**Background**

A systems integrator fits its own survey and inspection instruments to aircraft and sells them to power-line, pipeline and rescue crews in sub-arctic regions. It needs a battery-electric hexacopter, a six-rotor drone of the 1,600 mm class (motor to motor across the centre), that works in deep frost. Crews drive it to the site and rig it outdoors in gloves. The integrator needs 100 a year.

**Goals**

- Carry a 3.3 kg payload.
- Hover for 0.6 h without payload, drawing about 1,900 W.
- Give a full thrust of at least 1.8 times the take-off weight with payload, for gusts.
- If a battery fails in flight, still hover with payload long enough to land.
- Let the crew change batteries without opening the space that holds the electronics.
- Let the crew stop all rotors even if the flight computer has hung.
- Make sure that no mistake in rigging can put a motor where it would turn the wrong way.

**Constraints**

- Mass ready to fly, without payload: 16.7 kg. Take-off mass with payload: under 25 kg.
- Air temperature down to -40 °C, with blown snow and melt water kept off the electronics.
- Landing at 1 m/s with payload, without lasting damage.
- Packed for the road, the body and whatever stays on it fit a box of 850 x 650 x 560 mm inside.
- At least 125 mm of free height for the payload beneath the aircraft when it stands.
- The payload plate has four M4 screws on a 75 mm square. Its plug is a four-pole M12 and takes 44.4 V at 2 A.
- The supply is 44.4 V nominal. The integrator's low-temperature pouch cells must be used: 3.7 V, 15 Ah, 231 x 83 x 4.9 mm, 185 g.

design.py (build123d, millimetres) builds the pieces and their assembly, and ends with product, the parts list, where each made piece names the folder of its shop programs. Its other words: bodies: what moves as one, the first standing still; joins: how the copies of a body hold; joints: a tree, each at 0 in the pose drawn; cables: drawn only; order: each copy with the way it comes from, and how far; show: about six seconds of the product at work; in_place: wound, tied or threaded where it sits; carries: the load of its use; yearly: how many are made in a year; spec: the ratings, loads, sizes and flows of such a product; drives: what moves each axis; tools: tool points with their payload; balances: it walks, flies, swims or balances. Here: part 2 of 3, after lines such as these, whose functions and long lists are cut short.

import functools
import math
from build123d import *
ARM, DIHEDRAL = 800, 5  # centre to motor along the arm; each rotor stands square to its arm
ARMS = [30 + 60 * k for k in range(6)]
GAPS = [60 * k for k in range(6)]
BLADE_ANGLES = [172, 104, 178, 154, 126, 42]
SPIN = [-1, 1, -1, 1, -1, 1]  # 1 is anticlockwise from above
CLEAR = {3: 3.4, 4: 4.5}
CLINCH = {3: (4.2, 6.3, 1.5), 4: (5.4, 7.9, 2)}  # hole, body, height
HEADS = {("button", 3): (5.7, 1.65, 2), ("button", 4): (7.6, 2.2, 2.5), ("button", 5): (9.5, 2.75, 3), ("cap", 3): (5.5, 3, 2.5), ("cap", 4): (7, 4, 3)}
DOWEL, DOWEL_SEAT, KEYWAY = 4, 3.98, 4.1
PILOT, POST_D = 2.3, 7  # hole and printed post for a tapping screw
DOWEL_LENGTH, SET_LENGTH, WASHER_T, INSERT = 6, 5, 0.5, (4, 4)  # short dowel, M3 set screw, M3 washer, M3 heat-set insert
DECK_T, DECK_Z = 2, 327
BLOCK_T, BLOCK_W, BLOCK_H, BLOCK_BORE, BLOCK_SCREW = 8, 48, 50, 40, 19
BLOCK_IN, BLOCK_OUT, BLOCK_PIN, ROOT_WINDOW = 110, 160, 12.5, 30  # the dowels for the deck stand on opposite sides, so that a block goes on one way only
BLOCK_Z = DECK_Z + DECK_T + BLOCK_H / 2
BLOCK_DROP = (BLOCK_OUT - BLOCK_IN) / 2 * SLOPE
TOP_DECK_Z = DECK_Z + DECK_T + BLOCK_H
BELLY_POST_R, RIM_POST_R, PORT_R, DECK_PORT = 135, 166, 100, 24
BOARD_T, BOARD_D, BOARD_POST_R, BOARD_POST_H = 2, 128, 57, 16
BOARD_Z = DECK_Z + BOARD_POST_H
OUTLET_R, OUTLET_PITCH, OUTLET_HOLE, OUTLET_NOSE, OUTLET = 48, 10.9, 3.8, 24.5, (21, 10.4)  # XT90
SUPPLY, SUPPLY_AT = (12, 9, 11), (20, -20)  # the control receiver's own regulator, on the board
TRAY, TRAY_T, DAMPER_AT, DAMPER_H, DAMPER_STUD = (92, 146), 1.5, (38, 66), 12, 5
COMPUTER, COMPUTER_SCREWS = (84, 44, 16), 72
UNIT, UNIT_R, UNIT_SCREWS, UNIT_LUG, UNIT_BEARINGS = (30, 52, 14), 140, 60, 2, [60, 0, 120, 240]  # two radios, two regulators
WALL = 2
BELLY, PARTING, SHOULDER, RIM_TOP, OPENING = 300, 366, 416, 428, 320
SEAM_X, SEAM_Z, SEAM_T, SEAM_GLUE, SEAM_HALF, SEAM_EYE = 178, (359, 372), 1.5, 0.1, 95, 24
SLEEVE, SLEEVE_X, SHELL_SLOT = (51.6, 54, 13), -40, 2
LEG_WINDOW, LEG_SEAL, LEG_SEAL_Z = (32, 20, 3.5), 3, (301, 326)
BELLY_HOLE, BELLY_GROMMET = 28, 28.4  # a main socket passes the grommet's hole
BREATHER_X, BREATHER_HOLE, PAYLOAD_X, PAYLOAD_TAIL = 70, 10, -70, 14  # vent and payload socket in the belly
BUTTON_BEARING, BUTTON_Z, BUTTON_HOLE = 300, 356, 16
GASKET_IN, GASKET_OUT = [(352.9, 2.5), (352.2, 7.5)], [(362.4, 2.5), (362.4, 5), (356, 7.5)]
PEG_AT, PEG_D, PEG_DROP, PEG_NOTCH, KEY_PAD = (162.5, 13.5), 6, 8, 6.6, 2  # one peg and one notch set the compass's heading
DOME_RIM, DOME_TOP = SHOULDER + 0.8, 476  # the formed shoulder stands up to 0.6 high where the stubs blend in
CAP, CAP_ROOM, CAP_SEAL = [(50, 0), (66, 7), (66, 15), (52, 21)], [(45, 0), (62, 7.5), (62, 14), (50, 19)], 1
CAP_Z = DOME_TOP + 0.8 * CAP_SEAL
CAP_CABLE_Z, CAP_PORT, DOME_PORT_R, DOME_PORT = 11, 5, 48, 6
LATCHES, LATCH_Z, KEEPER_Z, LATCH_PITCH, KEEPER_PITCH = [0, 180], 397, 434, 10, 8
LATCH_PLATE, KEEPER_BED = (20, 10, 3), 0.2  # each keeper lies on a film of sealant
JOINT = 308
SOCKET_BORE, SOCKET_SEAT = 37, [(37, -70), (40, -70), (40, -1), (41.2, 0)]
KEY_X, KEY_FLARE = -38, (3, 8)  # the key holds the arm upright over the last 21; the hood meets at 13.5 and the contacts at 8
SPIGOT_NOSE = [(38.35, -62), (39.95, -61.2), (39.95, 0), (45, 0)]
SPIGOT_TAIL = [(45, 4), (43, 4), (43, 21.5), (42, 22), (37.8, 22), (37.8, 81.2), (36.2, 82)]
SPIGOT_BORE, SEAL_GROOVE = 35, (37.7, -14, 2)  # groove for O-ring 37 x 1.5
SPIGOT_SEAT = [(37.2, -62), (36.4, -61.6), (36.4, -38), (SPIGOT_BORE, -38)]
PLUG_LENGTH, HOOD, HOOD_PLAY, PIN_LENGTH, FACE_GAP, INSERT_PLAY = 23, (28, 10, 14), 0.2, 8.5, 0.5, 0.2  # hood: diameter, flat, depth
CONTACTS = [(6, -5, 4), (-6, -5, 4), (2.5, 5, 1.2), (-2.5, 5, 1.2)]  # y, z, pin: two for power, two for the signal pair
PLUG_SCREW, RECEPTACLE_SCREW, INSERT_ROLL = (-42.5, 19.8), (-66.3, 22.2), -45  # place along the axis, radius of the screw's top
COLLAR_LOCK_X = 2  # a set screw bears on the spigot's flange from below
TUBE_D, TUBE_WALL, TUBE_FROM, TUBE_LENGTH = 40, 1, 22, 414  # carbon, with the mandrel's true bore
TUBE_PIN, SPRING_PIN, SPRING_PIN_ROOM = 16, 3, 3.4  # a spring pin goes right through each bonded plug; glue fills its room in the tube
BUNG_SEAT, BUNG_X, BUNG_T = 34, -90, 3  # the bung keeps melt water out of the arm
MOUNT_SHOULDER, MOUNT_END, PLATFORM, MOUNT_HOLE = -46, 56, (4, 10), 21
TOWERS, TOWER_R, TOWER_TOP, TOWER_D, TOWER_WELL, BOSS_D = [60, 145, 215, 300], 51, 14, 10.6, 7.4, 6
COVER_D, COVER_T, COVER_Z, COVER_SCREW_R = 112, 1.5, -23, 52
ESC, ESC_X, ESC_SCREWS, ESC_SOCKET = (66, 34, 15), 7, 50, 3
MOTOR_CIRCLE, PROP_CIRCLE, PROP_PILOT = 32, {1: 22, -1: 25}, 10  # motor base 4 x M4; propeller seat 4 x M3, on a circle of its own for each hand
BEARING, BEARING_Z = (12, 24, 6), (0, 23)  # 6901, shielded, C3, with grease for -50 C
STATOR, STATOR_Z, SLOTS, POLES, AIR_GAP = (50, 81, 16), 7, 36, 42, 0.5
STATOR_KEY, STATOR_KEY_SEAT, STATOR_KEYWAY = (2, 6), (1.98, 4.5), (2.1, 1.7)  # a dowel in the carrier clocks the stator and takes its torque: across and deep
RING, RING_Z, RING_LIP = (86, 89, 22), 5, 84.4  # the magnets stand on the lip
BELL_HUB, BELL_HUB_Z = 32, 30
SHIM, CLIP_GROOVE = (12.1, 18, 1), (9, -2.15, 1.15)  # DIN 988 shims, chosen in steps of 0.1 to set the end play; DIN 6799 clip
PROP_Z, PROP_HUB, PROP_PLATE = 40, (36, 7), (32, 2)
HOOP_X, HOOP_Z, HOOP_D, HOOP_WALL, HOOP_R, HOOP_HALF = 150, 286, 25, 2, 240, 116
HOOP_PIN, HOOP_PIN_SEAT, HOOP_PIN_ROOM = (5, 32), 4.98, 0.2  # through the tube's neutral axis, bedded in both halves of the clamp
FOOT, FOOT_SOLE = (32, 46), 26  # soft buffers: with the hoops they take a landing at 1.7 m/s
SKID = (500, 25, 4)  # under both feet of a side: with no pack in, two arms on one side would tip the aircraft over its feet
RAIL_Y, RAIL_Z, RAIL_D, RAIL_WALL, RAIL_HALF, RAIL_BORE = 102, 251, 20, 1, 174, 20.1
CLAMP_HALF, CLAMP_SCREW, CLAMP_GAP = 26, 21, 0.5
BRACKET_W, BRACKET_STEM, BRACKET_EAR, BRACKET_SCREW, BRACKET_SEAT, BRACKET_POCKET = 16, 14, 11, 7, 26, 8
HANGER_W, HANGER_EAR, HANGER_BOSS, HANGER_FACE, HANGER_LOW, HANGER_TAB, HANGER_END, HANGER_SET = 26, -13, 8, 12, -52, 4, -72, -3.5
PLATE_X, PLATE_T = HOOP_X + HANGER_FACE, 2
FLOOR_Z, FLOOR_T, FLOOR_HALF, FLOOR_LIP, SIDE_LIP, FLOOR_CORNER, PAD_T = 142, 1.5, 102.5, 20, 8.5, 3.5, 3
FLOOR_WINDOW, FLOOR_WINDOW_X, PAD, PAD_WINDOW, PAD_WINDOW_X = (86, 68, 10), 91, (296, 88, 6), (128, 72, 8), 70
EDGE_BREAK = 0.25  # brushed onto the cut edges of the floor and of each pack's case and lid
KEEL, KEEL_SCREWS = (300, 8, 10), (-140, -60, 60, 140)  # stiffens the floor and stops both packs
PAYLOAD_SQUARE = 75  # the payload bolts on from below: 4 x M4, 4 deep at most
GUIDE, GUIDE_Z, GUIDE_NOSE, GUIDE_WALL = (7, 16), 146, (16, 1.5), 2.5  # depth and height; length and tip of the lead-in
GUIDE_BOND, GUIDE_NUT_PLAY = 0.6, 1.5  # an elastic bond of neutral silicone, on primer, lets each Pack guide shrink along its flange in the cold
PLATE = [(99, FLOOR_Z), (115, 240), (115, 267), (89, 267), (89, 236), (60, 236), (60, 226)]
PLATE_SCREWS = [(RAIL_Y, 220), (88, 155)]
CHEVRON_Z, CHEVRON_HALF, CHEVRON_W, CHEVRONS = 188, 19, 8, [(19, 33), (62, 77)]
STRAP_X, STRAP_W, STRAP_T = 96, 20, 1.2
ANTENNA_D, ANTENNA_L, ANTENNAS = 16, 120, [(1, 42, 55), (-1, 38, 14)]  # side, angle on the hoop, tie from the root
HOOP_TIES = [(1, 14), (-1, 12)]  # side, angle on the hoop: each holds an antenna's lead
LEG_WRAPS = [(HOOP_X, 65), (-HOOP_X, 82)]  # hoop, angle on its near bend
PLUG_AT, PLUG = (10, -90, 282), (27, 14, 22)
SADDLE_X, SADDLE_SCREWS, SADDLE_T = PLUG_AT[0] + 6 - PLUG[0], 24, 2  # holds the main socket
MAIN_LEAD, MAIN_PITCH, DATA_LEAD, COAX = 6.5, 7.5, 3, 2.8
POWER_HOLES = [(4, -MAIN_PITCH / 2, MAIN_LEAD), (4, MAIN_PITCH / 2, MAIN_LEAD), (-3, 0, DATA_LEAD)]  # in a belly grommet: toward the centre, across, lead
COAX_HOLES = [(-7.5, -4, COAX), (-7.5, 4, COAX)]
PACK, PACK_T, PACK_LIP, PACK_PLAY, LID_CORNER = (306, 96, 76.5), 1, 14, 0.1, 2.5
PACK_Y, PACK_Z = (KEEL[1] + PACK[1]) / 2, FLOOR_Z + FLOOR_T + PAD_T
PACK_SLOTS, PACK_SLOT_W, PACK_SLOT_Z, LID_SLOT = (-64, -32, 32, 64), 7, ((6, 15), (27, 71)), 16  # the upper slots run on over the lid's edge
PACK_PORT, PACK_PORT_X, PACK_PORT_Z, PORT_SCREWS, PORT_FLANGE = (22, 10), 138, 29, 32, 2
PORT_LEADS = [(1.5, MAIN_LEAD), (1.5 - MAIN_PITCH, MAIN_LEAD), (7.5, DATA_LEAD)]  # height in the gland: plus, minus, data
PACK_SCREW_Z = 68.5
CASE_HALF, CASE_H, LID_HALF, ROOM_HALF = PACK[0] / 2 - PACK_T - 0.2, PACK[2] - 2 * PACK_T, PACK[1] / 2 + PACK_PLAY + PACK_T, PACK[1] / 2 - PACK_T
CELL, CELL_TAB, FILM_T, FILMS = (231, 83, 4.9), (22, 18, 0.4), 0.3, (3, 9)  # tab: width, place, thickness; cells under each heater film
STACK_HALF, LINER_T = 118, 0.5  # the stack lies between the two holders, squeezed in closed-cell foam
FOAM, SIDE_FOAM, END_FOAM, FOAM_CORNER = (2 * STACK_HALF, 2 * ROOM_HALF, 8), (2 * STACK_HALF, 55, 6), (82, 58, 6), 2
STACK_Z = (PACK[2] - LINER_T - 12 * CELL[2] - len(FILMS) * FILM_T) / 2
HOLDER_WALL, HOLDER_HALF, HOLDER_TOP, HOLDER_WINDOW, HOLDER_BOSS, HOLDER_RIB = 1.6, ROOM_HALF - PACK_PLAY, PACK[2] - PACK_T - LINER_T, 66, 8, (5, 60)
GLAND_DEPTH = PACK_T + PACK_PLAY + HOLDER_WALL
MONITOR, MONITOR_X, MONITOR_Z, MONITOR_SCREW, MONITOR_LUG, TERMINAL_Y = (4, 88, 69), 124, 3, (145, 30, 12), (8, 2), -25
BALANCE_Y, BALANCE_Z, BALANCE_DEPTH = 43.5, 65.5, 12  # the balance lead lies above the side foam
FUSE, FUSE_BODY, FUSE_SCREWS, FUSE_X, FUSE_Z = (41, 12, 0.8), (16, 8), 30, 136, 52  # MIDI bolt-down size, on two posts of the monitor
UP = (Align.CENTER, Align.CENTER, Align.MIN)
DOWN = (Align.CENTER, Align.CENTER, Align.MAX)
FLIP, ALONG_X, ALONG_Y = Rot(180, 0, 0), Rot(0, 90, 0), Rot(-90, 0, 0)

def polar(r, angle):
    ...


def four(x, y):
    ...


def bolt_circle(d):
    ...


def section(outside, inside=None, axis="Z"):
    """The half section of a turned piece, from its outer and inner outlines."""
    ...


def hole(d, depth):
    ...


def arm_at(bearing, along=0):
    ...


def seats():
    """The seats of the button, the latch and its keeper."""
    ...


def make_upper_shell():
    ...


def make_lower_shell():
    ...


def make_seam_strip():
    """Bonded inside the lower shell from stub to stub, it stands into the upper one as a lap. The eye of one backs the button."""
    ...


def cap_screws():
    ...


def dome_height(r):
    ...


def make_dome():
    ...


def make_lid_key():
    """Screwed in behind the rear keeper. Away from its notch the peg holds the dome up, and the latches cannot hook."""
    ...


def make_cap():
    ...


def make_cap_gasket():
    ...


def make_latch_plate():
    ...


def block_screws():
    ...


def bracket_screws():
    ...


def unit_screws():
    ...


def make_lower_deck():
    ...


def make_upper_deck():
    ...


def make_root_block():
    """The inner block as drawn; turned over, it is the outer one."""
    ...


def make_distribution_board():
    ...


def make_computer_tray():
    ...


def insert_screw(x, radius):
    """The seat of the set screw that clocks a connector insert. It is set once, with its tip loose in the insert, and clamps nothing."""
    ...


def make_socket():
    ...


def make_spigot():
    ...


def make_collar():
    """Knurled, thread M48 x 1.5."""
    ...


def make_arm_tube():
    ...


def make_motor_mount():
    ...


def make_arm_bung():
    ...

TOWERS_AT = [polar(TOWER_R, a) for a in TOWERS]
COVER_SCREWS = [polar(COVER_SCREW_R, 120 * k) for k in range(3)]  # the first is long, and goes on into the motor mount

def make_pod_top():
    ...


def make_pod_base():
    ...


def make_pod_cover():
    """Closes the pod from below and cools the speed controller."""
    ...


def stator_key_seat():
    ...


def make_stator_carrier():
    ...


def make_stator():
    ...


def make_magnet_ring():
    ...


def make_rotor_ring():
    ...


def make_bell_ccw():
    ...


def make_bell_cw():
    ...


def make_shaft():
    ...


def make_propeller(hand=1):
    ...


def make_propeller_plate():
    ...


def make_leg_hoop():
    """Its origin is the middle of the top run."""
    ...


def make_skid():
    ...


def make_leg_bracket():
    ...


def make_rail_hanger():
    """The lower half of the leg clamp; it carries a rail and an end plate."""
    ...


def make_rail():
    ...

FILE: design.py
def make_end_plate():
    """Drawn flat, with its height along y."""
    with BuildPart() as plate:
        with BuildSketch() as sketch:
            Polygon(*PLATE, *[(-y, z) for y, z in PLATE[::-1]], align=None)
            fillet(sketch.vertices(), 4)
            for side in (1, -1):
                inner, outer = ([(side * tip, CHEVRON_Z - CHEVRON_HALF), (side * apex, CHEVRON_Z), (side * tip, CHEVRON_Z + CHEVRON_HALF)] for tip, apex in CHEVRONS)
                SlotArc(Edge.make_three_point_arc(*inner), CHEVRON_W, mode=Mode.SUBTRACT)
                for tip in (outer[0], outer[2]):
                    SlotCenterPoint((Vector(tip) + Vector(outer[1])) / 2, tip, CHEVRON_W, mode=Mode.SUBTRACT)
                with Locations((side * RAIL_Y, RAIL_Z)):
                    Circle(RAIL_D / 2 + 0.2, mode=Mode.SUBTRACT)
                with Locations([(side * y, z) for y, z in PLATE_SCREWS]):
                    Circle(CLEAR[3] / 2, mode=Mode.SUBTRACT)
        extrude(amount=PLATE_T)
    return plate.part


def channel(width, height, t):
    """The section of a sheet bent to a U, with an inside radius of one thickness; a negative height opens downward."""
    side = math.copysign(1, height)
    with BuildSketch() as sketch:
        RectangleRounded(width, 400, 2 * t)
        RectangleRounded(width - 2 * t, 400 - 2 * t, t, mode=Mode.SUBTRACT)
        with Locations((0, height / 2 - side * 200)):
            Rectangle(width + 2, abs(height), mode=Mode.INTERSECT)
    return Pos(0, side * 200) * sketch.sketch


def cut_edges(part, t):
    """Both edges of the outline, windows and slots of a bent sheet; its round holes lie under screws and nuts."""
    cuts = ShapeList(f for f in part.faces() if 2 * f.area < t * sum(e.length for e in f.edges()))
    skin = set((part.faces() - cuts).edges())
    return [e for e in cuts.edges() if e in skin and not e.is_closed]


def floor_holes():
    with BuildSketch() as sketch:
        with Locations(four(FLOOR_WINDOW_X, PACK_Y)):
            RectangleRounded(*FLOOR_WINDOW)
        with GridLocations(PAYLOAD_SQUARE, PAYLOAD_SQUARE, 2, 2):
            Circle(CLINCH[4][0] / 2)
        with Locations([(x, 0) for x in KEEL_SCREWS]):
            Circle(CLEAR[4] / 2)
    return sketch.sketch


def make_cradle_floor():
    """A tray with two end flanges, and two low lips that hold the packs across"""
    y, z = PLATE_SCREWS[1]
    with BuildPart() as floor:
        extrude(Plane.XZ * channel(2 * PLATE_X, FLOOR_LIP, FLOOR_T), FLOOR_HALF - FLOOR_CORNER, both=True)
        extrude(Plane.YZ * channel(2 * FLOOR_HALF, SIDE_LIP, FLOOR_T), PLATE_X - FLOOR_CORNER, both=True)
        extrude(floor_holes(), FLOOR_T, mode=Mode.SUBTRACT)
        with Locations([Pos(0, s * y, z - FLOOR_Z) * ALONG_X for s in (1, -1)]):
            Cylinder(CLINCH[3][0] / 2, 400, mode=Mode.SUBTRACT)
        chamfer(cut_edges(floor.part, FLOOR_T), EDGE_BREAK)
    return floor.part


def make_floor_keel():
    with BuildPart() as keel:
        Box(*KEEL, align=UP)
        with Locations([(x, 0, KEEL[2]) for x in KEEL_SCREWS]):
            hole(4, KEEL[2])
    return keel.part


def make_floor_pad():
    with BuildPart() as pad:
        with BuildSketch():
            RectangleRounded(*PAD)
            with GridLocations(2 * PAD_WINDOW_X, 0, 2, 1):
                RectangleRounded(*PAD_WINDOW, mode=Mode.SUBTRACT)
        extrude(amount=PAD_T)
    return pad.part


def make_pack_guide():
    """Covers the nuts and screw tips of an end flange and leads each pack in by 6. Its origin is on the flange; three lands set the thickness of its bond."""
    (depth, height), (nose, tip), half, (y, z) = GUIDE, GUIDE_NOSE, FLOOR_HALF - FLOOR_CORNER, PLATE_SCREWS[1]
    side = [(-GUIDE_BOND, half), (-tip, half), (-depth, half - nose)]
    with BuildPart() as guide:
        with BuildSketch():
            Polygon(*side, *[(x, -across) for x, across in side[::-1]], align=None)
            with GridLocations(0, half - nose - GUIDE_WALL / 2, 1, 3):
                Rectangle(GUIDE_BOND, GUIDE_WALL, align=(Align.MAX, Align.CENTER))
        extrude(amount=height)
        with Locations((0, 0, height / 2)), GridLocations(0, half - nose, 1, 2):
            Box(2 * (depth - GUIDE_WALL), half - nose - 2 * GUIDE_WALL, height - 2 * GUIDE_WALL, mode=Mode.SUBTRACT)
        with Locations([Pos(0, s * y, z - GUIDE_Z) * ALONG_X for s in (1, -1)]):
            hole(CLINCH[3][1] + GUIDE_NUT_PLAY, 3)
    return guide.part


# ================================================================ pack
def pack_side_holes(outer):
    """What is cut in a long side of the case, by length and height."""
    with BuildSketch() as sketch:
        with Locations((PACK_PORT_X, PACK_SCREW_Z), (-PACK_PORT_X, PACK_SCREW_Z)):
            Circle(CLEAR[3] / 2)
        if outer:
            for low, high in PACK_SLOT_Z:
                with Locations([(x, (low + high) / 2) for x in PACK_SLOTS]):
                    SlotOverall(high - low, PACK_SLOT_W, rotation=90)
            with Locations((PACK_PORT_X, PACK_PORT_Z), (-PACK_PORT_X, PACK_PORT_Z)):
                SlotOverall(*PACK_PORT, rotation=90)
                with GridLocations(0, PORT_SCREWS, 1, 2):
                    Circle(CLEAR[3] / 2)
    return sketch.sketch


def make_pack_case():
    with BuildPart() as case:
        extrude(Plane.YZ * channel(PACK[1], CASE_H, PACK_T), CASE_HALF, both=True)
        extrude(Plane.XZ * pack_side_holes(True), PACK[1], dir=(0, -1, 0), mode=Mode.SUBTRACT)
        extrude(Plane.XZ * pack_side_holes(False), PACK[1], dir=(0, 1, 0), mode=Mode.SUBTRACT)
        chamfer(cut_edges(case.part, PACK_T), EDGE_BREAK)
    return case.part


def lid_slots():
    with BuildSketch() as sketch:
        with Locations([(x, -LID_HALF - PACK_LIP) for x in PACK_SLOTS]):
            SlotOverall(2 * (LID_SLOT + PACK_LIP), PACK_SLOT_W, rotation=90)
    return sketch.sketch


def make_pack_lid():
    """Its origin is the middle of its top face."""
    with BuildPart() as lid:
        extrude(Plane.XZ * channel(PACK[0], 0.5 - PACK[2], PACK_T), LID_HALF - LID_CORNER, both=True)
        extrude(Plane.YZ * channel(2 * LID_HALF, -PACK_LIP, PACK_T), PACK[0] / 2 - LID_CORNER, both=True)
        extrude(lid_slots(), -PACK_LIP, mode=Mode.SUBTRACT)
        with Locations([Pos(s * PACK_PORT_X, 0, PACK_SCREW_Z - PACK[2]) * ALONG_Y for s in (1, -1)]):
            Cylinder(CLEAR[3] / 2, 400, mode=Mode.SUBTRACT)
        chamfer(cut_edges(lid.part, PACK_T), EDGE_BREAK)
    return lid.part


def holder_tub(side):
    """A nylon tub that fills one end of the case. It stops the cells, and takes the screws of the lid and, on the given side, those of a port."""
    wall, length, height = HOLDER_WALL, CASE_HALF - STACK_HALF, HOLDER_TOP - PACK_T
    walls = {s: Pos(PACK_PORT_X, s * HOLDER_HALF, 0) * Rot(-90 * s, 0, 0) for s in (1, -1)}
    with BuildPart() as tub:
        with Locations((STACK_HALF + length / 2, 0, PACK_T)):
            Box(length, 2 * HOLDER_HALF, height, align=UP)
        chamfer(tub.edges().filter_by(Axis.X).group_by(Axis.Z)[0], PACK_T)
        with Locations((STACK_HALF + length / 2, 0, PACK_T + wall)):
            Box(length - 2 * wall, 2 * (HOLDER_HALF - wall), height, align=UP, mode=Mode.SUBTRACT)
        with Locations((STACK_HALF, side * (HOLDER_HALF - wall - 2), BALANCE_Z - 2)):  # notch for the balance lead
            Box(3 * wall, 4, height, align=UP, mode=Mode.SUBTRACT)
        with Locations([Pos(0, 0, PACK_SCREW_Z) * at for at in walls.values()]):
            Cylinder(INSERT[0] / 2 + 2.5, HOLDER_BOSS, align=DOWN)
            hole(INSERT[0], INSERT[1] + 1)
        with Locations(Pos(0, 0, PACK_PORT_Z) * walls[side]), GridLocations(0, PORT_SCREWS, 1, 2):
            Cylinder(POST_D / 2, HOLDER_BOSS, align=DOWN)
            hole(PILOT, HOLDER_BOSS)
        with BuildSketch(Pos(0, 0, PACK_PORT_Z) * walls[side]):
            SlotOverall(*PACK_PORT, rotation=90)
        extrude(amount=-wall, mode=Mode.SUBTRACT)
    return tub.part


def make_monitor_holder():
    """Carries the monitor in rails and on two posts, and walls in all that is live."""
    wall, (rib, rib_top), (x, y, z) = HOLDER_WALL, HOLDER_RIB, MONITOR_SCREW
    with BuildPart() as holder:
        add(holder_tub(-1))
        with Locations((STACK_HALF, 0, STACK_Z)):  # window for the cells' tabs
            Box(3 * wall, HOLDER_WINDOW, HOLDER_TOP, align=UP, mode=Mode.SUBTRACT)
        with Locations((MONITOR_X + MONITOR[0] / 2, 0, PACK_T + wall)), GridLocations(MONITOR[0] + wall + 0.4, 2 * HOLDER_HALF - rib, 2, 2):
            Box(wall, rib, rib_top - PACK_T - wall, align=UP)
        with Locations((x, y, z), (x, -y, z)):
            Cylinder(POST_D / 2, z - PACK_T, align=DOWN)
            hole(PILOT, 8.5)
    return holder.part


def make_socket_holder():
    return holder_tub(1)


def make_sheet(length, width, thick):
    """Foam or liner."""
    with BuildPart() as sheet:
        with BuildSketch():
            RectangleRounded(length, width, FOAM_CORNER)
        extrude(amount=thick)
    return sheet.part


def make_pack_foam():
    return make_sheet(*FOAM)


def make_side_foam():
    return make_sheet(*SIDE_FOAM)


def make_end_foam():
    return make_sheet(*END_FOAM)


def make_side_liner():
    """Shuts the slots of the case against snow, wind and twigs."""
    return make_sheet(2 * STACK_HALF - 0.4, HOLDER_TOP - 2 * PACK_T, LINER_T)


def make_lid_liner():
    """Shuts the slots of the lid and roofs both holders."""
    return make_sheet(PACK[0] - 4 * PACK_T, 2 * HOLDER_HALF, LINER_T)


# ================================================================ bought parts
def make_screw(kind, d, length):
    across, height, key = HEADS[kind, d]
    head = [(across, 0), (across, 0.15 * height), (0.9 * across, 0.42 * height), (0.54 * across, height)] if kind == "button" else [(across, 0), (across, 0.9 * height), (0.9 * across, height)]
    with BuildPart() as screw:
        revolve(section([(0.78 * d, -length), (d, 0.12 * d - length), (d, 0), *head]), Axis.Z)
        with BuildSketch(Plane.XY.offset(height)):
            RegularPolygon(key / 2, 6, major_radius=False)
        extrude(amount=-0.55 * height, mode=Mode.SUBTRACT)
    return screw.part


def make_tapping_screw():
    with BuildPart() as screw:
        revolve(section([(1, -9.5), (2.9, -7.5), (2.9, 0), (5.6, 0), (5.6, 1.2), (3.6, 2.2)]), Axis.Z)
        with Locations((0, 0, 2.2)), PolarLocations(0, 2, 0, 180):
            Box(3, 0.7, 1.4, align=DOWN, mode=Mode.SUBTRACT)
    return screw.part


def make_set_screw(d, length):
    with BuildPart() as screw:
        revolve(section([(0.7 * d, -length), (d, 0.15 * d - length), (d, 0)]), Axis.Z)
        with BuildSketch():
            RegularPolygon(d / 4, 6, major_radius=False)
        extrude(amount=-0.4 * length, mode=Mode.SUBTRACT)
    return screw.part


def make_lock_nut():
    with BuildPart() as nut:
        with BuildSketch():
            RegularPolygon(2.75, 6, major_radius=False)
        extrude(amount=2.4)
        Cylinder(2.6, 4, align=UP)
        Cylinder(1.5, 4, align=UP, mode=Mode.SUBTRACT)
    return nut.part


def make_dowel(d, length, edge):
    with BuildPart() as dowel:
        Cylinder(d / 2, length, align=UP)
        chamfer(dowel.edges().filter_by(GeomType.CIRCLE), edge)
    return dowel.part


def make_spring_pin():
    with BuildPart() as pin:
        add(make_dowel(SPRING_PIN, TUBE_D, 0.3))
        Cylinder(SPRING_PIN / 2 - 0.6, TUBE_D, align=UP, mode=Mode.SUBTRACT)
    return pin.part


def make_ring(bore, outer, height, edge=0):
    with BuildPart() as ring:
        Cylinder(outer / 2, height, align=UP)
        Cylinder(bore / 2, height, align=UP, mode=Mode.SUBTRACT)
        if edge:
            chamfer(ring.edges().filter_by(GeomType.CIRCLE), edge)
    return ring.part


def make_outer_race():
    bore, outer, width = BEARING
    with BuildPart() as race:
        revolve(section([(outer - 0.6, 0), (outer, 0.3), (outer, width - 0.3), (outer - 0.6, width)], [(20.2, 0), (20.2, 0.3), (15.9, 0.3), (15.9, width - 0.3), (20.2, width - 0.3), (20.2, width)]), Axis.Z)
    return race.part


def make_clinch_nut(d):
    shank, across, height = CLINCH[d]
    with BuildPart() as nut:
        revolve(section([(shank, -0.9), (shank, 0), (across, 0), (across, height)], [(d, -0.9), (d, height)]), Axis.Z)
    return nut.part


def make_insert():
    with BuildPart() as insert:
        Cylinder(INSERT[0] / 2, INSERT[1], align=DOWN)
        hole(3, INSERT[1])
    return insert.part


def make_standoff(length):
    with BuildPart() as standoff:
        with BuildSketch():
            RegularPolygon(3, 6, major_radius=False)
        extrude(amount=length)
        with Locations(Pos(0, 0, length), Rot(180, 0, 0)):
            hole(3, 9)
    return standoff.part


def make_shaft_clip():
    with BuildPart() as clip:
        with BuildSketch():
            Circle(18.5 / 2)
            Circle(CLIP_GROOVE[0] / 2, mode=Mode.SUBTRACT)
            Rectangle(12, 7.6, align=(Align.MIN, Align.CENTER), mode=Mode.SUBTRACT)
        extrude(amount=1.1)
    return clip.part


def make_o_ring():
    with BuildPart() as ring:
        Torus((37 + 1.5) / 2, 0.75)
    return ring.part


def make_lid_gasket():
    with BuildPart() as gasket:
        revolve(section(GASKET_OUT, GASKET_IN), Axis.Z)
    return gasket.part


def hood_outline(play):
    """Round with one flat, so that the halves of the arm connector go together one way only."""
    with BuildSketch() as sketch:
        Circle(HOOD[0] / 2 - play)
        with Locations((0, HOOD[1] - play)):
            Rectangle(HOOD[0], HOOD[0], align=(Align.CENTER, Align.MIN), mode=Mode.SUBTRACT)
    return sketch.sketch


def insert_body(d, start, end, screw):
    """With a groove for the key and a pocket for the set screw, each on two sides."""
    with BuildPart() as body:
        revolve(section([(d - 1, start), (d, start + 0.5), (d, end - 0.5), (d - 1, end)], axis="X"), Axis.X)
        for turn in (Rot(), FLIP):
            with Locations(turn * Pos(start, 0, SPIGOT_BORE / 2 - 0.3)):
                Box(end - start, KEYWAY + 0.5, 5, align=(Align.MIN, Align.CENTER, Align.MIN), mode=Mode.SUBTRACT)
            with Locations(turn * insert_screw(*screw)):
                hole(3.1, SET_LENGTH)
    return body.part


def make_arm_plug():
    """Its pins stand deep in a hood."""
    bore, back = SPIGOT_SEAT[2]
    front = back - PLUG_LENGTH
    with BuildPart() as plug:
        add(insert_body(bore - INSERT_PLAY, front, back, PLUG_SCREW))
        extrude(Plane.YZ.offset(front) * hood_outline(0), HOOD[2], mode=Mode.SUBTRACT)
        for y, z, d in CONTACTS:
            with Locations(Pos(front + HOOD[2], y, z) * ALONG_X):
                Cylinder(d / 2, PIN_LENGTH, align=DOWN)
    return plug.part


def make_arm_receptacle():
    """Its nose enters the hood; behind each funnel a spring contact floats by 0.4."""
    (bore, back), face = SOCKET_SEAT[1], SPIGOT_NOSE[0][1] - FACE_GAP
    tip = SPIGOT_SEAT[2][1] - PLUG_LENGTH + HOOD[2] - FACE_GAP
    with BuildPart() as receptacle:
        add(insert_body(bore - INSERT_PLAY, back, face, RECEPTACLE_SCREW))
        extrude(Plane.YZ.offset(face) * hood_outline(HOOD_PLAY), tip - face)
        chamfer(receptacle.faces().sort_by(Axis.X)[-1].edges(), 0.6)
        for y, z, d in CONTACTS:
            with Locations(Pos(tip, y, z) * ALONG_X):
                hole(d, PIN_LENGTH + 1)
                Cone(d / 2, d / 2 + 0.8, 1, align=DOWN, mode=Mode.SUBTRACT)
    return receptacle.part


def make_unit(size, screws, sockets=()):
    """A cased electronic unit, with M3 threads in its base and plug sockets in its top."""
    with BuildPart() as unit:
        with BuildSketch():
            RectangleRounded(*size[:2], 3)
        extrude(amount=size[2])
        chamfer(unit.edges().group_by(Axis.Z)[-1], 1)
        for at in screws:
            with Locations(Pos(at) * Rot(180, 0, 0)):
                hole(3, 6.5)
        for x, y in sockets:
            with Locations((x, y, size[2])):
                Box(8, 5, 3, align=UP)
    return unit.part


def make_lugged_unit():
    """A radio or regulator, screwed down from above by two lugs."""
    with BuildPart() as unit:
        with BuildSketch():
            SlotCenterToCenter(UNIT_SCREWS, 8, rotation=90)
            with GridLocations(0, UNIT_SCREWS, 1, 2):
                Circle(CLEAR[3] / 2, mode=Mode.SUBTRACT)
        extrude(amount=UNIT_LUG)
        add(make_unit(UNIT, [], UNIT_PORTS))
    return unit.part


def make_speed_controller():
    """Supply and signal plug in at its inner end, the three phases at its side."""
    with BuildPart() as controller:
        add(make_unit(ESC, [(ESC_SCREWS / 2, 0), (-ESC_SCREWS / 2, 0)]))
        with Locations((-ESC[0] / 2, 0, 10)):
            Box(2 * ESC_SOCKET, 18, 8)
        with Locations((-ESC_X, ESC[1] / 2, 8.5)):
            Box(18, 2 * ESC_SOCKET, 8)
    return controller.part


def make_damper():
    with BuildPart() as damper:
        revolve(section([(3, -DAMPER_STUD), (3, 0), (10, 0), (10, 2), (8, 4), (8, 8), (10, 10), (10, DAMPER_H)]), Axis.Z)
        with Locations((0, 0, DAMPER_H)):
            hole(3, 5.5)
    return damper.part


def keyed(width, height):
    """The outline of an XT plug: two corners cut, so that it goes in one way only."""
    with BuildSketch(Plane.YZ) as sketch:
        Rectangle(width, height)
        chamfer(sketch.vertices().group_by(Axis.X)[0], height / 4)
    return sketch.sketch


def make_power_socket(length, width, height):
    with BuildPart() as socket:
        Box(length, width, height, align=(Align.MAX, Align.CENTER, Align.CENTER))
        chamfer(socket.edges().filter_by(Axis.X), 0.8)
        extrude(keyed(width - 2, height - 2), -length / 2, mode=Mode.SUBTRACT)
    return socket.part


def make_outlet_socket():
    with BuildPart() as socket:
        add(make_power_socket(OUTLET_NOSE + 2.5, *OUTLET))
        with Locations((-OUTLET_NOSE, 0, -OUTLET[1] / 2)), GridLocations(0, OUTLET_PITCH, 1, 2):
            Cylinder(OUTLET_HOLE / 2 - 0.1, BOARD_T + 1, align=DOWN)
    return socket.part


def make_power_plug(length, width, height, nose):
    with BuildPart() as plug:
        Box(length, width, height, align=(Align.MIN, Align.CENTER, Align.CENTER))
        chamfer(plug.edges().filter_by(Axis.X), 0.8)
        extrude(keyed(width - 1.96, height - 1.96), -nose)
    return plug.part


def make_tie_mount():
    """A saddle that is screwed under the belly; its origin is the middle of a main socket's section."""
    with BuildPart() as mount:
        with Locations((0, 0, BELLY - PLUG_AT[2])):
            Box(SADDLE_SCREWS + 9, PLUG[1], SADDLE_T, align=DOWN)
            Box(10, PLUG[1], BELLY - PLUG_AT[2] - PLUG[2] / 2, align=DOWN)
            with GridLocations(SADDLE_SCREWS, 0, 2, 1):
                hole(CLEAR[3], SADDLE_T)
        with Locations((0, 0, PLUG[2] / 2 + 2)):
            Box(5.2, 30, 1.5, align=UP, mode=Mode.SUBTRACT)
    return mount.part


def make_plug_tie():
    with BuildSketch(Plane.YZ) as loop:
        with Locations((0, 1)):
            RectangleRounded(PLUG[1] + 2.2, PLUG[2] + 4.2, 1.1)
            Rectangle(PLUG[1], PLUG[2] + 2, mode=Mode.SUBTRACT)
    with BuildPart() as tie:
        extrude(loop.sketch, 2.4, both=True)
    return tie.part


def make_grommet(fit, *holes, lip=1.5):
    """For a hole in a 2 mm wall; holes are x, y and diameter. The slit of the large ones, and the breather's membrane, are left off"""
    with BuildPart() as grommet:
        revolve(section([(fit + 2 * lip, -WALL - 1.5), (fit + 2 * lip, -WALL), (fit, -WALL), (fit, 0), (fit + 2 * lip, 0), (fit + lip, 1.5)]), Axis.Z)
        for x, y, d in holes:
            with Locations((x, y)):
                Cylinder(d / 2, 10, mode=Mode.SUBTRACT)
    return grommet.part


def make_leg_seal():
    with BuildPart() as seal:
        with BuildSketch():
            RectangleRounded(2 * (BRACKET_STEM + LEG_SEAL), BRACKET_W + 2 * LEG_SEAL, LEG_SEAL + 2)
            Rectangle(2 * BRACKET_STEM, BRACKET_W, mode=Mode.SUBTRACT)
        extrude(amount=LEG_SEAL_Z[1] - LEG_SEAL_Z[0])
    return seal.part


def make_lead_tie():
    """Drawn tight round both pack leads behind their grommet, it takes a pull off the monitor."""
    with BuildPart() as tie:
        with BuildSketch():
            SlotCenterToCenter(MAIN_PITCH, MAIN_LEAD + 2.2, rotation=90)
            with Locations((-MAIN_LEAD / 2 - 2.5, 0)):
                Rectangle(4, 5)
            SlotCenterToCenter(MAIN_PITCH, MAIN_LEAD, rotation=90, mode=Mode.SUBTRACT)
        extrude(amount=-4.8)
    return tie.part


def port_body(depth):
    """A flange with two ears, and a shank that fills a port of the pack."""
    length, width = PACK_PORT
    with BuildPart() as body:
        with BuildSketch():
            SlotOverall(length + 4, width + 2, rotation=90)
            SlotCenterToCenter(PORT_SCREWS, 6.5, rotation=90)
            with GridLocations(0, PORT_SCREWS, 1, 2):
                Circle(1.6, mode=Mode.SUBTRACT)
        extrude(amount=PORT_FLANGE)
        with BuildSketch():
            SlotOverall(length - 0.4, width - 0.4, rotation=90)
        extrude(amount=-depth)
    return body.part


def make_lead_grommet():
    with BuildPart() as grommet:
        add(port_body(GLAND_DEPTH))
        for y, d in PORT_LEADS:
            with Locations((0, y)):
                Cylinder(d / 2, 10, mode=Mode.SUBTRACT)
    return grommet.part


def make_balance_socket():
    with BuildPart() as socket:
        add(port_body(BALANCE_DEPTH))
        with BuildSketch(Plane.XY.offset(PORT_FLANGE)):
            SlotOverall(PACK_PORT[0] - 3, PACK_PORT[1] - 3, rotation=90)
        extrude(amount=-8, mode=Mode.SUBTRACT)
    return socket.part


def make_payload_socket():
    """M12, with its cap on."""
    with BuildPart() as socket:
        revolve(section([(BUTTON_HOLE, -PAYLOAD_TAIL), (BUTTON_HOLE, 0), (20, 0), (20, 3), (15, 3), (15, 12), (14, 13)]), Axis.Z)
    return socket.part


def make_button():
    with BuildPart() as button:
        revolve(section([(12, -24), (12, -18), (BUTTON_HOLE, -18), (BUTTON_HOLE, 0), (26, 0), (26, 1), (23, 2.2), (17, 2.2), (17, 1.2), (13, 1.2), (13, 2.4), (10, 3)]), Axis.Z)
    return button.part


def make_button_nut():
    with BuildPart() as nut:
        with BuildSketch():
            RegularPolygon(9.5, 6, major_radius=False, rotation=30)
            Circle(BUTTON_HOLE / 2, mode=Mode.SUBTRACT)
        extrude(amount=-3)
    return nut.part


def make_keeper():
    with BuildPart() as keeper:
        with BuildSketch():
            RectangleRounded(8, 15, 2)
        extrude(amount=5)
        with Locations((-1.5, 0, 5)):
            Box(5, 7, 4, align=UP)
        with Locations([Pos(0, y * KEEPER_PITCH / 2) * Rot(180, 0, 0) for y in (1, -1)]):
            hole(3, 4.7)
    return keeper.part


def make_latch():
    """An over-centre draw latch, shut: base, lever, and the wire loop that lies behind the keeper's hook, all as one piece"""
    hook = (seats()[1].inverse() * seats()[2] * Pos(2, 0, 6.5)).position
    with BuildPart() as latch:
        with BuildSketch():
            RectangleRounded(24, 12, 2)
            with GridLocations(LATCH_PITCH, 0, 2, 1):
                Circle(CLEAR[3] / 2, mode=Mode.SUBTRACT)
        extrude(amount=2)
        with BuildSketch(Plane.XZ):
            Polygon((-16, 2), (-12, 1), (12, 1), (12, 8), (4, 9), (-16, 4), align=None)
        extrude(amount=5.5, both=True)
        with Locations((1, 0, 2)):
            Box(24, 8, 10, align=UP, mode=Mode.SUBTRACT)
        with GridLocations(LATCH_PITCH, 0, 2, 1):
            Cylinder(CLEAR[3] / 2, 6, mode=Mode.SUBTRACT)
        knee = (seats()[1].inverse() * seats()[2] * Pos(-7, 0, 7)).position
        with BuildLine() as loop:
            FilletPolyline((4, 6, 6), (knee.X, 6, knee.Z), (hook.X, 6, hook.Z), (hook.X, -6, hook.Z), (knee.X, -6, knee.Z), (4, -6, 6), radius=2)
        with BuildSketch(Plane(loop.wire() @ 0, z_dir=loop.wire() % 0)):
            Circle(1)
        sweep(path=loop.wire())
    return latch.part


def make_satellite_receiver():
    with BuildPart() as receiver:
        Cylinder(16, 11, align=UP)
        with Locations((0, 0, 11)):
            Box(20, 20, 4, align=UP)
        with Locations(cap_screws()[1]):  # notch for the cap's odd post
            Cylinder(POST_D / 2 + 0.2, 30, mode=Mode.SUBTRACT)
    return receiver.part


def make_cup(bore, outer, height, sole):
    """A push-on rubber foot or end cap, 3% under the size of its tube."""
    with BuildPart() as cup:
        Cylinder(outer / 2, height, align=UP)
        fillet(cup.edges().group_by(Axis.Z)[0], min(sole, 4))
        with Locations((0, 0, height)):
            hole(0.97 * bore, height - sole)
    return cup.part


def make_antenna():
    with BuildPart() as antenna:
        revolve(section([(8, 0), (ANTENNA_D, 6), (ANTENNA_D, 0.6 * ANTENNA_L), (11, ANTENNA_L - 3), (7, ANTENNA_L)]), Axis.Z)
    return antenna.part


def make_hoop_tie(d):
    """Round the hoop and an antenna or lead of diameter d."""
    with BuildPart() as tie:
        with BuildSketch(mode=Mode.PRIVATE) as inner:
            Circle(HOOP_D / 2)
            with Locations((-(HOOP_D + d) / 2, 0)):
                Circle(d / 2)
            a = math.asin((HOOP_D - d) / (HOOP_D + d))
            big, small = Vector(-math.sin(a), math.cos(a)) * HOOP_D / 2, Vector(-math.sin(a), math.cos(a)) * d / 2 - Vector((HOOP_D + d) / 2, 0)
            Polygon((big.X, big.Y), (small.X, small.Y), (small.X, -small.Y), (big.X, -big.Y), align=None)
        with BuildSketch():
            offset(inner.sketch, 1.1)
            add(inner.sketch, mode=Mode.SUBTRACT)
            with Locations((HOOP_D / 2 + 2.5, 0)):
                Rectangle(4, 5)
        extrude(amount=2.4, both=True)
    return tie.part


def make_leg_wrap():
    """Its origin is the centre of the hoop's bend."""
    arc = math.degrees(STRAP_W / HOOP_R)
    with BuildPart() as wrap:
        with BuildSketch(Plane.XZ.rotated((-arc / 2, 0, 0))), Locations((0, HOOP_R)):
            Circle(HOOP_D / 2 + STRAP_T)
            Circle(HOOP_D / 2, mode=Mode.SUBTRACT)
        revolve(axis=Axis.X, revolution_arc=arc)
    return wrap.part


def make_strap():
    top, side = PACK_Z + PACK[2], PACK_Y + LID_HALF
    half = [(FLOOR_HALF - 1.5, FLOOR_Z), (FLOOR_HALF, FLOOR_Z + 1.5), (FLOOR_HALF, FLOOR_Z + SIDE_LIP), (side, top - PACK_LIP), (side, top - 1), (side - 1, top)]
    with BuildSketch() as inner:
        Polygon(*half, *[(-y, z) for y, z in half[::-1]], align=None)
    with BuildSketch() as loop:
        offset(inner.sketch, STRAP_T)
        with Locations((-50, top + 2)):  # buckle
            Rectangle(22, 3)
        add(inner.sketch, mode=Mode.SUBTRACT)
    with BuildPart() as strap:
        extrude(Plane.YZ * loop.sketch, STRAP_W / 2, both=True)
    return strap.part


def make_cell():
    """Its origin is under the end with the tabs."""
    width, place, thick = CELL_TAB
    with BuildPart() as cell:
        with BuildSketch():
            RectangleRounded(*CELL[:2], 3, align=(Align.MAX, Align.CENTER))
        extrude(amount=CELL[2])
        with Locations([(0, s * place, CELL[2] / 2) for s in (1, -1)]):
            Box(MONITOR_X - STACK_HALF, width, thick, align=(Align.MIN, Align.CENTER, Align.CENTER))
    return cell.part


def make_heater_film():
    with BuildPart() as film:
        Box(*CELL[:2], FILM_T, align=(Align.MAX, Align.CENTER, Align.MIN))
    return film.part

def make_pack_monitor():
    """Busbars, cell monitor and heater switch on one potted board, with two lugs, two posts for the fuse and a block for the leads."""
    front, (x, y, z), (lug, lug_t), outward = MONITOR_X + MONITOR[0], MONITOR_SCREW, MONITOR_LUG, (Align.MIN, Align.CENTER, Align.MIN)
    with BuildPart() as monitor:
        with Locations((MONITOR_X, 0, MONITOR_Z)):
            Box(*MONITOR, align=outward)
        with Locations((front, y, z), (front, -y, z)):
            Box(x + lug / 2 - front, lug, lug_t, align=outward)
        with Locations((x, y, z + lug_t), (x, -y, z + lug_t)):
            hole(3.2, lug_t)
        with Locations((front, TERMINAL_Y + 5, PACK_PORT_Z - 10)):
            Box(PACK_PORT_X + 4 - front, 10, 20, align=outward)
        with Locations([(front, s * FUSE_SCREWS / 2, FUSE_Z - 10) for s in (1, -1)]):
            Box(FUSE_X + 5 - front, 10, 10, align=outward)
        with Locations([(FUSE_X, s * FUSE_SCREWS / 2, FUSE_Z) for s in (1, -1)]):
            hole(5, 7)
    return monitor.part


def make_fuse():
    with BuildPart() as fuse:
        with BuildSketch():
            RectangleRounded(*FUSE[:2], 3)
            with GridLocations(FUSE_SCREWS, 0, 2, 1):
                Circle(2.7, mode=Mode.SUBTRACT)
        extrude(amount=FUSE[2])
        with Locations((0, 0, FUSE[2] / 2)):
            Box(FUSE_BODY[0], FUSE[1], FUSE_BODY[1])
    return fuse.part


# ================================================================ places
ROOTS = [arm_at(a, JOINT) for a in ARMS]
INSERTS = [root * FLIP if spin > 0 else root for root, spin in zip(ROOTS, SPIN)]
BLOCKS = [Rot(0, 0, a) * Pos(r, 0, BLOCK_Z) * Rot(0, turn, 0) for r, turn in ((BLOCK_IN, 0), (BLOCK_OUT, 180)) for a in ARMS]
PODS = [arm_at(a, ARM) for a in ARMS]
MOTORS = [pod * Pos(0, 0, PLATFORM[1]) for pod in PODS]
ROTORS = [motor * Rot(0, 0, angle) for motor, angle in zip(MOTORS, BLADE_ANGLES)]
CLAMPS = [Pos(x, y, HOOP_Z) * Rot(0, 0, 180 * (x < 0)) for x, y in four(HOOP_X, RAIL_Y)]
ENDS = [Rot(0, 0, a) for a in (0, 180)]
OUTLETS = [Rot(0, 0, a) * Pos(OUTLET_R + OUTLET_NOSE, 0, BOARD_Z + BOARD_T + OUTLET[1] / 2) for a in ARMS]
UNITS = [Rot(0, 0, a) * Pos(UNIT_R, 0, TOP_DECK_Z + DECK_T) for a in UNIT_BEARINGS]
TRAY_Z = TOP_DECK_Z + DECK_T + DAMPER_H
COMPUTER_AT = Pos(0, 0, TRAY_Z + TRAY_T)
COMPUTER_HOLES = [(s * COMPUTER_SCREWS / 2, 0) for s in (1, -1)]
COMPUTER_PORTS = [*((x, y) for y in (15, -15) for x in (33, 22, 11, 0, -11, -22, -33)), (-33, 0), (33, 0)]
UNIT_PORTS = [(-6, 14), (-6, -14), (6, 0)]
SHELL_SCREWS = [Pos(*polar(r, a), z) * turn for r, z, turn in ((BELLY_POST_R, BELLY, FLIP), (RIM_POST_R, RIM_TOP, Rot())) for a in GAPS]
GROMMETS = [end * Pos(-PORT_R, 0, BELLY) * FLIP for end in ENDS]
PAYLOAD_AT = Pos(PAYLOAD_X, 0, BELLY) * FLIP
PACKS = [end * Pos(0, -PACK_Y, PACK_Z) for end in ENDS]
HOLDERS = [pack * end for pack in PACKS for end in ENDS]
CELL_Z = [STACK_Z + k * CELL[2] + FILM_T * sum(k >= below for below in FILMS) for k in range(12)]
FILM_Z = [CELL_Z[below] - FILM_T for below in FILMS]
LID_SCREWS = [pack * side * Pos(s * PACK_PORT_X, LID_HALF, PACK_SCREW_Z) * ALONG_Y for pack in PACKS for side in ENDS for s in (1, -1)]
CASE_NUTS = [at * side * Pos(s * PACK_PORT_X, HOLDER_HALF, PACK_SCREW_Z) * ALONG_Y for at in HOLDERS for side, s in zip(ENDS, (1, -1))]
PORTS = [pack * Pos(s * PACK_PORT_X, -PACK[1] / 2, PACK_PORT_Z) * Rot(90, 0, 0) for pack in PACKS for s in (1, -1)]  # leads, balance socket
FUSES = [pack * Pos(FUSE_X, 0, FUSE_Z) * Rot(0, 0, 90) for pack in PACKS]
TIES, LEAD_TIES = ([Pos(HOOP_X, side * HOOP_HALF, HOOP_Z - HOOP_R) * Rot(-side * angle, 0, 0) * Pos(0, 0, HOOP_R) * Rot(-side * 90, 0, 0) for side, angle, *_ in ties] for ties in (ANTENNAS, HOOP_TIES))
AERIALS = [tie * Pos(-(HOOP_D + ANTENNA_D) / 2, 0, -root) for tie, (_, _, root) in zip(TIES, ANTENNAS)]
BUTTON_AT = seats()[0]
LATCH_AT = [Rot(0, 0, a) * seats()[1] for a in LATCHES]
KEEPER_AT = [Rot(0, 0, a) * seats()[2] for a in LATCHES]
MAIN_PLUGS = [end * Pos(PLUG_AT) * Rot(90, 0, 0) for end in ENDS]
SADDLES = [end * Pos(SADDLE_X, *PLUG_AT[1:]) for end in ENDS]

if __name__ == "__main__":
    block, socket, spigot, collar, tube, mount = make_root_block(), make_socket(), make_spigot(), make_collar(), make_arm_tube(), make_motor_mount()
    pod_top, pod_base, cover = make_pod_top(), make_pod_base(), make_pod_cover()
    carrier, stator_dowel, stator, magnets, ring = make_stator_carrier(), make_dowel(*STATOR_KEY, 0.2), make_stator(), make_magnet_ring(), make_rotor_ring()
    left_bell, right_bell, shaft, prop_plate, left_prop, right_prop = make_bell_ccw(), make_bell_cw(), make_shaft(), make_propeller_plate(), make_propeller(1), make_propeller(-1)
    hoop, bracket, hanger, rail, end_plate, foam = make_leg_hoop(), make_leg_bracket(), make_rail_hanger(), make_rail(), make_end_plate(), make_pack_foam()
    m3x6, m3x8, m3x10, m3x35 = (make_screw("button", 3, length) for length in (6, 8, 10, 35))
    m4x8, m5x6, m3x14, m4x12, m4x20 = make_screw("button", 4, 8), make_screw("button", 5, 6), make_screw("cap", 3, 14), make_screw("cap", 4, 12), make_screw("cap", 4, 20)
    tapping, set_screw, lock_screw = make_tapping_screw(), make_set_screw(4, 6), make_set_screw(3, SET_LENGTH)
    short_dowel, long_dowel, spring_pin, insert = make_dowel(DOWEL, DOWEL_LENGTH, 0.3), make_dowel(*HOOP_PIN, 0.5), make_spring_pin(), make_insert()
    washer, lock_nut, bung, leg_seal, strip, sleeve = make_ring(3.2, 7, WASHER_T), make_lock_nut(), make_arm_bung(), make_leg_seal(), make_seam_strip(), make_ring(*SLEEVE)
    nut3, nut4, board_post, belly_post, rim_post = make_clinch_nut(3), make_clinch_nut(4), make_ring(3, CLINCH[3][0], BOARD_POST_H), make_standoff(25), make_standoff(45)
    inner_race, outer_race, shim, clip, o_ring = make_ring(BEARING[0], 15.8, BEARING[2]), make_outer_race(), make_ring(*SHIM), make_shaft_clip(), make_o_ring()
    arm_plug, receptacle, damper, cell, film = make_arm_plug(), make_arm_receptacle(), make_damper(), make_cell(), make_heater_film()
    esc, unit, panel_nut, pad, guide = make_speed_controller(), make_lugged_unit(), make_button_nut(), make_floor_pad(), make_pack_guide()
    xt_socket, xt_plug, main_socket, main_plug = make_outlet_socket(), make_power_plug(10, *OUTLET, 10), make_power_socket(PLUG[0], PLUG[2], PLUG[1]), make_power_plug(PLUG[0], PLUG[2], PLUG[1], 13)
    case, pack_lid, monitor_holder, socket_holder, monitor, fuse = make_pack_case(), make_pack_lid(), make_monitor_holder(), make_socket_holder(), make_pack_monitor(), make_fuse()
    side_foam, end_foam, side_liner, lid_liner = make_side_foam(), make_end_foam(), make_side_liner(), make_lid_liner()
    gland, balance_socket, lead_tie, saddle, plug_tie = make_lead_grommet(), make_balance_socket(), make_lead_tie(), make_tie_mount(), make_plug_tie()
    latch, keeper, latch_plate, deck_grommet = make_latch(), make_keeper(), make_latch_plate(), make_grommet(DECK_PORT, (0, 0, 18))
    foot, skid, rail_cap, leg_wrap = make_cup(HOOP_D, *FOOT, FOOT_SOLE), make_skid(), make_cup(RAIL_D, 25, 11, 2), make_leg_wrap()
    antenna, tie, hoop_tie, strap = make_antenna(), make_hoop_tie(ANTENNA_D), make_hoop_tie(COAX), make_strap()
    assembly = Compound(children=[
        Location() * make_lower_shell(),  # Lower shell-1
        Location() * make_upper_shell(),  # Upper shell-1
        *[Rot(0, 0, a) * strip for a in GAPS],  # Seam strip
        *[at * Pos(SLEEVE_X, 0, 0) * ALONG_X * sleeve for at in ROOTS],  # Stub sleeve
        Location() * make_dome(),  # Dome-1
        Rot(0, 0, LATCHES[1]) * make_lid_key(),  # Lid key-1
        Pos(0, 0, SHOULDER) * make_lid_gasket(),  # Lid gasket-1
        Pos(0, 0, DOME_TOP) * make_cap_gasket(),  # Cap gasket-1
        Pos(0, 0, CAP_Z) * make_cap(),  # Cap-1
        Pos(0, 0, DOME_TOP + CAP_SEAL) * make_satellite_receiver(),  # Satellite receiver-1
        *[Pos(*p, DOME_TOP - WALL) * FLIP * tapping for p in cap_screws()],  # Cap screw
        Pos(DOME_PORT_R, 0, dome_height(DOME_PORT_R)) * Rot(0, 3, 0) * make_grommet(DOME_PORT, (0, 0, 3)),  # Dome grommet-1
        Pos(CAP[1][0] / 2, 0, CAP_Z + CAP_CABLE_Z) * ALONG_X * make_grommet(CAP_PORT, (0, 0, 3), lip=1),  # Cap grommet-1
        *[at * latch for at in LATCH_AT],  # Latch
        *[at * Pos(0, 0, -WALL - 0.2 - LATCH_PLATE[2]) * latch_plate for at in LATCH_AT],  # Latch plate
        *[at * Pos(s * LATCH_PITCH / 2, 0, 2) * m3x8 for at in LATCH_AT for s in (1, -1)],  # Latch screw
        *[at * Pos(0, 0, KEEPER_BED) * keeper for at in KEEPER_AT],  # Keeper
        *[KEEPER_AT[0] * Pos(0, s * KEEPER_PITCH / 2, -WALL - 0.15) * FLIP * m3x6 for s in (1, -1)],  # Keeper screw
        *[KEEPER_AT[1] * Pos(0, s * KEEPER_PITCH / 2, -WALL - KEY_PAD) * FLIP * m3x8 for s in (1, -1)],  # Key screw
        BUTTON_AT * make_button(),  # Arming button-1
        BUTTON_AT * Pos(0, 0, -WALL - SEAM_GLUE - SEAM_T - 0.3) * panel_nut,  # Button nut-1
        PAYLOAD_AT * make_payload_socket(),  # Payload socket-1
        PAYLOAD_AT * Pos(0, 0, -WALL) * panel_nut,  # Panel nut-1
        GROMMETS[0] * make_grommet(BELLY_GROMMET, *POWER_HOLES),  # Power grommet-1
        GROMMETS[1] * make_grommet(BELLY_GROMMET, *POWER_HOLES, *COAX_HOLES),  # Coax grommet-1
        Pos(BREATHER_X, 0, BELLY) * FLIP * make_grommet(BREATHER_HOLE, (0, 0, 6), lip=1),  # Breather-1
        Pos(0, 0, DECK_Z) * make_lower_deck(),  # Lower deck-1
        Pos(0, 0, TOP_DECK_Z) * make_upper_deck(),  # Upper deck-1
        *[Pos(*p, TOP_DECK_Z) * FLIP * nut3 for p in [*unit_screws(), *four(*DAMPER_AT)]],  # Upper deck nut
        *[Pos(*polar(PORT_R, a), TOP_DECK_Z + DECK_T) * deck_grommet for a in GAPS],  # Deck grommet
        *[at * block for at in BLOCKS],  # Root block
        *[Pos(*p, DECK_Z) * FLIP * m4x8 for p in block_screws()],  # Lower block screw
        *[Pos(*p, TOP_DECK_Z + DECK_T) * m4x8 for p in block_screws()],  # Upper block screw
        *[at * Pos(0, BLOCK_W / 2 - DOWEL_LENGTH, -BLOCK_DROP) * ALONG_Y * short_dowel for at in BLOCKS],  # Socket dowel
        *[Rot(0, 0, a) * Pos(r, y, DECK_Z) * short_dowel for r, y in ((BLOCK_IN, BLOCK_PIN), (BLOCK_OUT, -BLOCK_PIN)) for a in ARMS],  # Block dowel
        *[Pos(*polar(BELLY_POST_R, a), BELLY + WALL) * belly_post for a in GAPS],  # Belly standoff
        *[Pos(*polar(RIM_POST_R, a), TOP_DECK_Z + DECK_T) * rim_post for a in GAPS],  # Rim standoff
        *[Pos(*polar(r, a), z) * turn * m3x8 for r, z, turn in ((BELLY_POST_R, DECK_Z + DECK_T, Rot()), (RIM_POST_R, TOP_DECK_Z, FLIP)) for a in GAPS],  # Standoff screw
        *[at * washer for at in SHELL_SCREWS],  # Shell washer
        *[at * Pos(0, 0, WASHER_T) * m3x8 for at in SHELL_SCREWS],  # Shell screw
        *[Pos(*polar(BOARD_POST_R, a), DECK_Z) * board_post for a in GAPS],  # Board post
        Pos(0, 0, BOARD_Z) * make_distribution_board(),  # Distribution board-1
        Pos(*SUPPLY_AT, BOARD_Z + BOARD_T) * make_unit(SUPPLY, []),  # Receiver regulator-1
        *[Pos(*polar(BOARD_POST_R, a), BOARD_Z + BOARD_T) * m3x6 for a in GAPS],  # Board screw
        *[at * xt_socket for at in OUTLETS],  # Outlet socket
        *[at * xt_plug for at in OUTLETS],  # Outlet plug
        *[Pos(*p, TOP_DECK_Z + DECK_T) * damper for p in four(*DAMPER_AT)],  # Damper
        *[Pos(*p, TRAY_Z + TRAY_T) * m3x6 for p in four(*DAMPER_AT)],  # Tray screw
        Pos(0, 0, TRAY_Z) * make_computer_tray(),  # Computer tray-1
        COMPUTER_AT * make_unit(COMPUTER, COMPUTER_HOLES, COMPUTER_PORTS),  # Flight computer-1
        *[Pos(*p, TRAY_Z) * FLIP * m3x6 for p in COMPUTER_HOLES],  # Computer screw
        UNITS[0] * unit,  # Telemetry radio-1
        UNITS[1] * unit,  # Control receiver-1
        *[at * unit for at in UNITS[2:]],  # Regulator
        *[Pos(*p, TOP_DECK_Z + DECK_T + UNIT_LUG) * m3x6 for p in unit_screws()],  # Unit screw
        *[at * socket for at in ROOTS],  # Socket
        *[at * Pos(KEY_X, 0, SPIGOT_BORE / 2 + 0.1) * short_dowel for at in ROOTS],  # Key dowel
        *[at * receptacle for at in INSERTS],  # Arm receptacle
        *[at * arm_plug for at in INSERTS],  # Arm plug
        *[at * insert_screw(*seat) * lock_screw for seat in (RECEPTACLE_SCREW, PLUG_SCREW) for at in ROOTS],  # Insert screw
        *[at * spigot for at in ROOTS],  # Spigot
        *[at * Pos(SEAL_GROOVE[1] + SEAL_GROOVE[2] / 2, 0, 0) * ALONG_X * o_ring for at in ROOTS],  # O-ring
        *[at * collar for at in ROOTS],  # Collar
        *[at * Pos(COLLAR_LOCK_X, 0, -SPIGOT_TAIL[0][0] / 2 - SET_LENGTH) * FLIP * lock_screw for at in ROOTS],  # Collar screw
        *[at * Pos(TUBE_FROM, 0, 0) * tube for at in ROOTS],  # Arm tube
        *[at * Pos(TUBE_FROM + x, -TUBE_D / 2, 0) * ALONG_Y * spring_pin for x in (TUBE_PIN, TUBE_LENGTH - TUBE_PIN) for at in ROOTS],  # Tube dowel
        *[at * mount for at in PODS],  # Motor mount
        *[at * Location(Plane.YZ.offset(BUNG_X - BUNG_T)) * bung for at in PODS],  # Arm bung
        *[at * pod_top for at in PODS],  # Pod top
        *[at * pod_base for at in PODS],  # Pod base
        *[at * Pos(*p, TOWER_TOP - WALL) * FLIP * tapping for at in PODS for p in TOWERS_AT],  # Pod screw
        *[at * Pos(0, 0, COVER_Z) * cover for at in PODS],  # Pod cover
        *[at * Pos(*COVER_SCREWS[0], COVER_Z) * FLIP * m3x35 for at in PODS],  # Mount screw
        *[at * Pos(*p, COVER_Z) * FLIP * tapping for at in PODS for p in COVER_SCREWS[1:]],  # Cover screw
        *[at * Pos(ESC_X, 0, COVER_Z + COVER_T) * esc for at in PODS],  # Speed controller
        *[at * Pos(ESC_X + s * ESC_SCREWS / 2, 0, COVER_Z) * FLIP * m3x6 for at in PODS for s in (1, -1)],  # Controller screw
        *[at * carrier for at in MOTORS],  # Stator carrier
        *[at * Pos(*p, PLATFORM[0]) * FLIP * m4x12 for at in PODS for p in bolt_circle(MOTOR_CIRCLE)],  # Motor screw
        *[at * stator_key_seat() * Pos(0, 0, -STATOR_KEY_SEAT[1]) * stator_dowel for at in MOTORS],  # Carrier dowel
        *[at * Pos(0, 0, STATOR_Z) * stator for at in MOTORS],  # Stator
        *[at * Pos(0, 0, z) * outer_race for at in MOTORS for z in BEARING_Z],  # Outer race
        *[at * Pos(0, 0, z) * inner_race for at in ROTORS for z in BEARING_Z],  # Inner race
        *[at * shaft for at in ROTORS],  # Shaft
        *[at * Pos(0, 0, z) * shim for at in ROTORS for z in (-SHIM[2], BELL_HUB_Z - SHIM[2])],  # Shim
        *[at * Pos(0, 0, -SHIM[2] - 1.1) * clip for at in ROTORS],  # Shaft clip
        *[at * left_bell for at in ROTORS[1::2]],  # Bell CCW
        *[at * right_bell for at in ROTORS[0::2]],  # Bell CW
        *[at * Pos(0, 0, RING_Z) * ring for at in ROTORS],  # Rotor ring
        *[at * Pos(0, 0, STATOR_Z) * magnets for at in ROTORS],  # Magnet ring
        *[at * Pos(0, 0, PROP_Z) * left_prop for at in ROTORS[1::2]],  # Propeller CCW
        *[at * Pos(0, 0, PROP_Z) * right_prop for at in ROTORS[0::2]],  # Propeller CW
        *[at * Pos(0, 0, PROP_Z + PROP_HUB[1]) * Rot(0, 0, 45 * (spin < 0)) * prop_plate for at, spin in zip(ROTORS, SPIN)],  # Propeller plate
        *[at * Pos(*p, PROP_Z + PROP_HUB[1] + PROP_PLATE[1]) * m3x14 for at, spin in zip(ROTORS, SPIN) for p in bolt_circle(PROP_CIRCLE[spin])],  # Propeller screw
        *[Pos(*p, DECK_Z + DECK_T) * nut4 for p in bracket_screws()],  # Deck nut
        *[at * bracket for at in CLAMPS],  # Leg bracket
        *[Pos(*p, LEG_SEAL_Z[0]) * leg_seal for p in four(HOOP_X, RAIL_Y)],  # Leg seal
        *[at * Pos(s * BRACKET_SCREW, 0, BRACKET_SEAT) * FLIP * m4x20 for at in CLAMPS for s in (1, -1)],  # Bracket screw
        *[end * Pos(HOOP_X, 0, HOOP_Z) * hoop for end in ENDS],  # Leg hoop
        *[Pos(*p, SKID[2]) * foot for p in four(HOOP_X, HOOP_HALF + HOOP_R)],  # Foot
        *[Pos(0, s * (HOOP_HALF + HOOP_R), 0) * skid for s in (1, -1)],  # Skid
        *[Pos(x, -HOOP_HALF, HOOP_Z - HOOP_R) * Rot(angle, 0, 0) * leg_wrap for x, angle in LEG_WRAPS],  # Leg wrap
        *[at * hanger for at in CLAMPS],  # Rail hanger
        *[at * Pos(-HOOP_PIN[1] / 2, 0, 0) * ALONG_X * long_dowel for at in CLAMPS],  # Hoop dowel
        *[at * Pos(s * CLAMP_SCREW, 0, HANGER_EAR) * FLIP * m4x20 for at in CLAMPS for s in (1, -1)],  # Clamp screw
        *[Pos(0, s * RAIL_Y, RAIL_Z) * rail for s in (1, -1)],  # Rail
        *[at * Pos(HANGER_SET, 0, RAIL_Z - HOOP_Z - RAIL_D / 2 - 6) * FLIP * set_screw for at in CLAMPS],  # Rail screw
        *[end * Pos(RAIL_HALF + 2, s * RAIL_Y, RAIL_Z) * Rot(0, -90, 0) * rail_cap for end in ENDS for s in (1, -1)],  # Rail cap
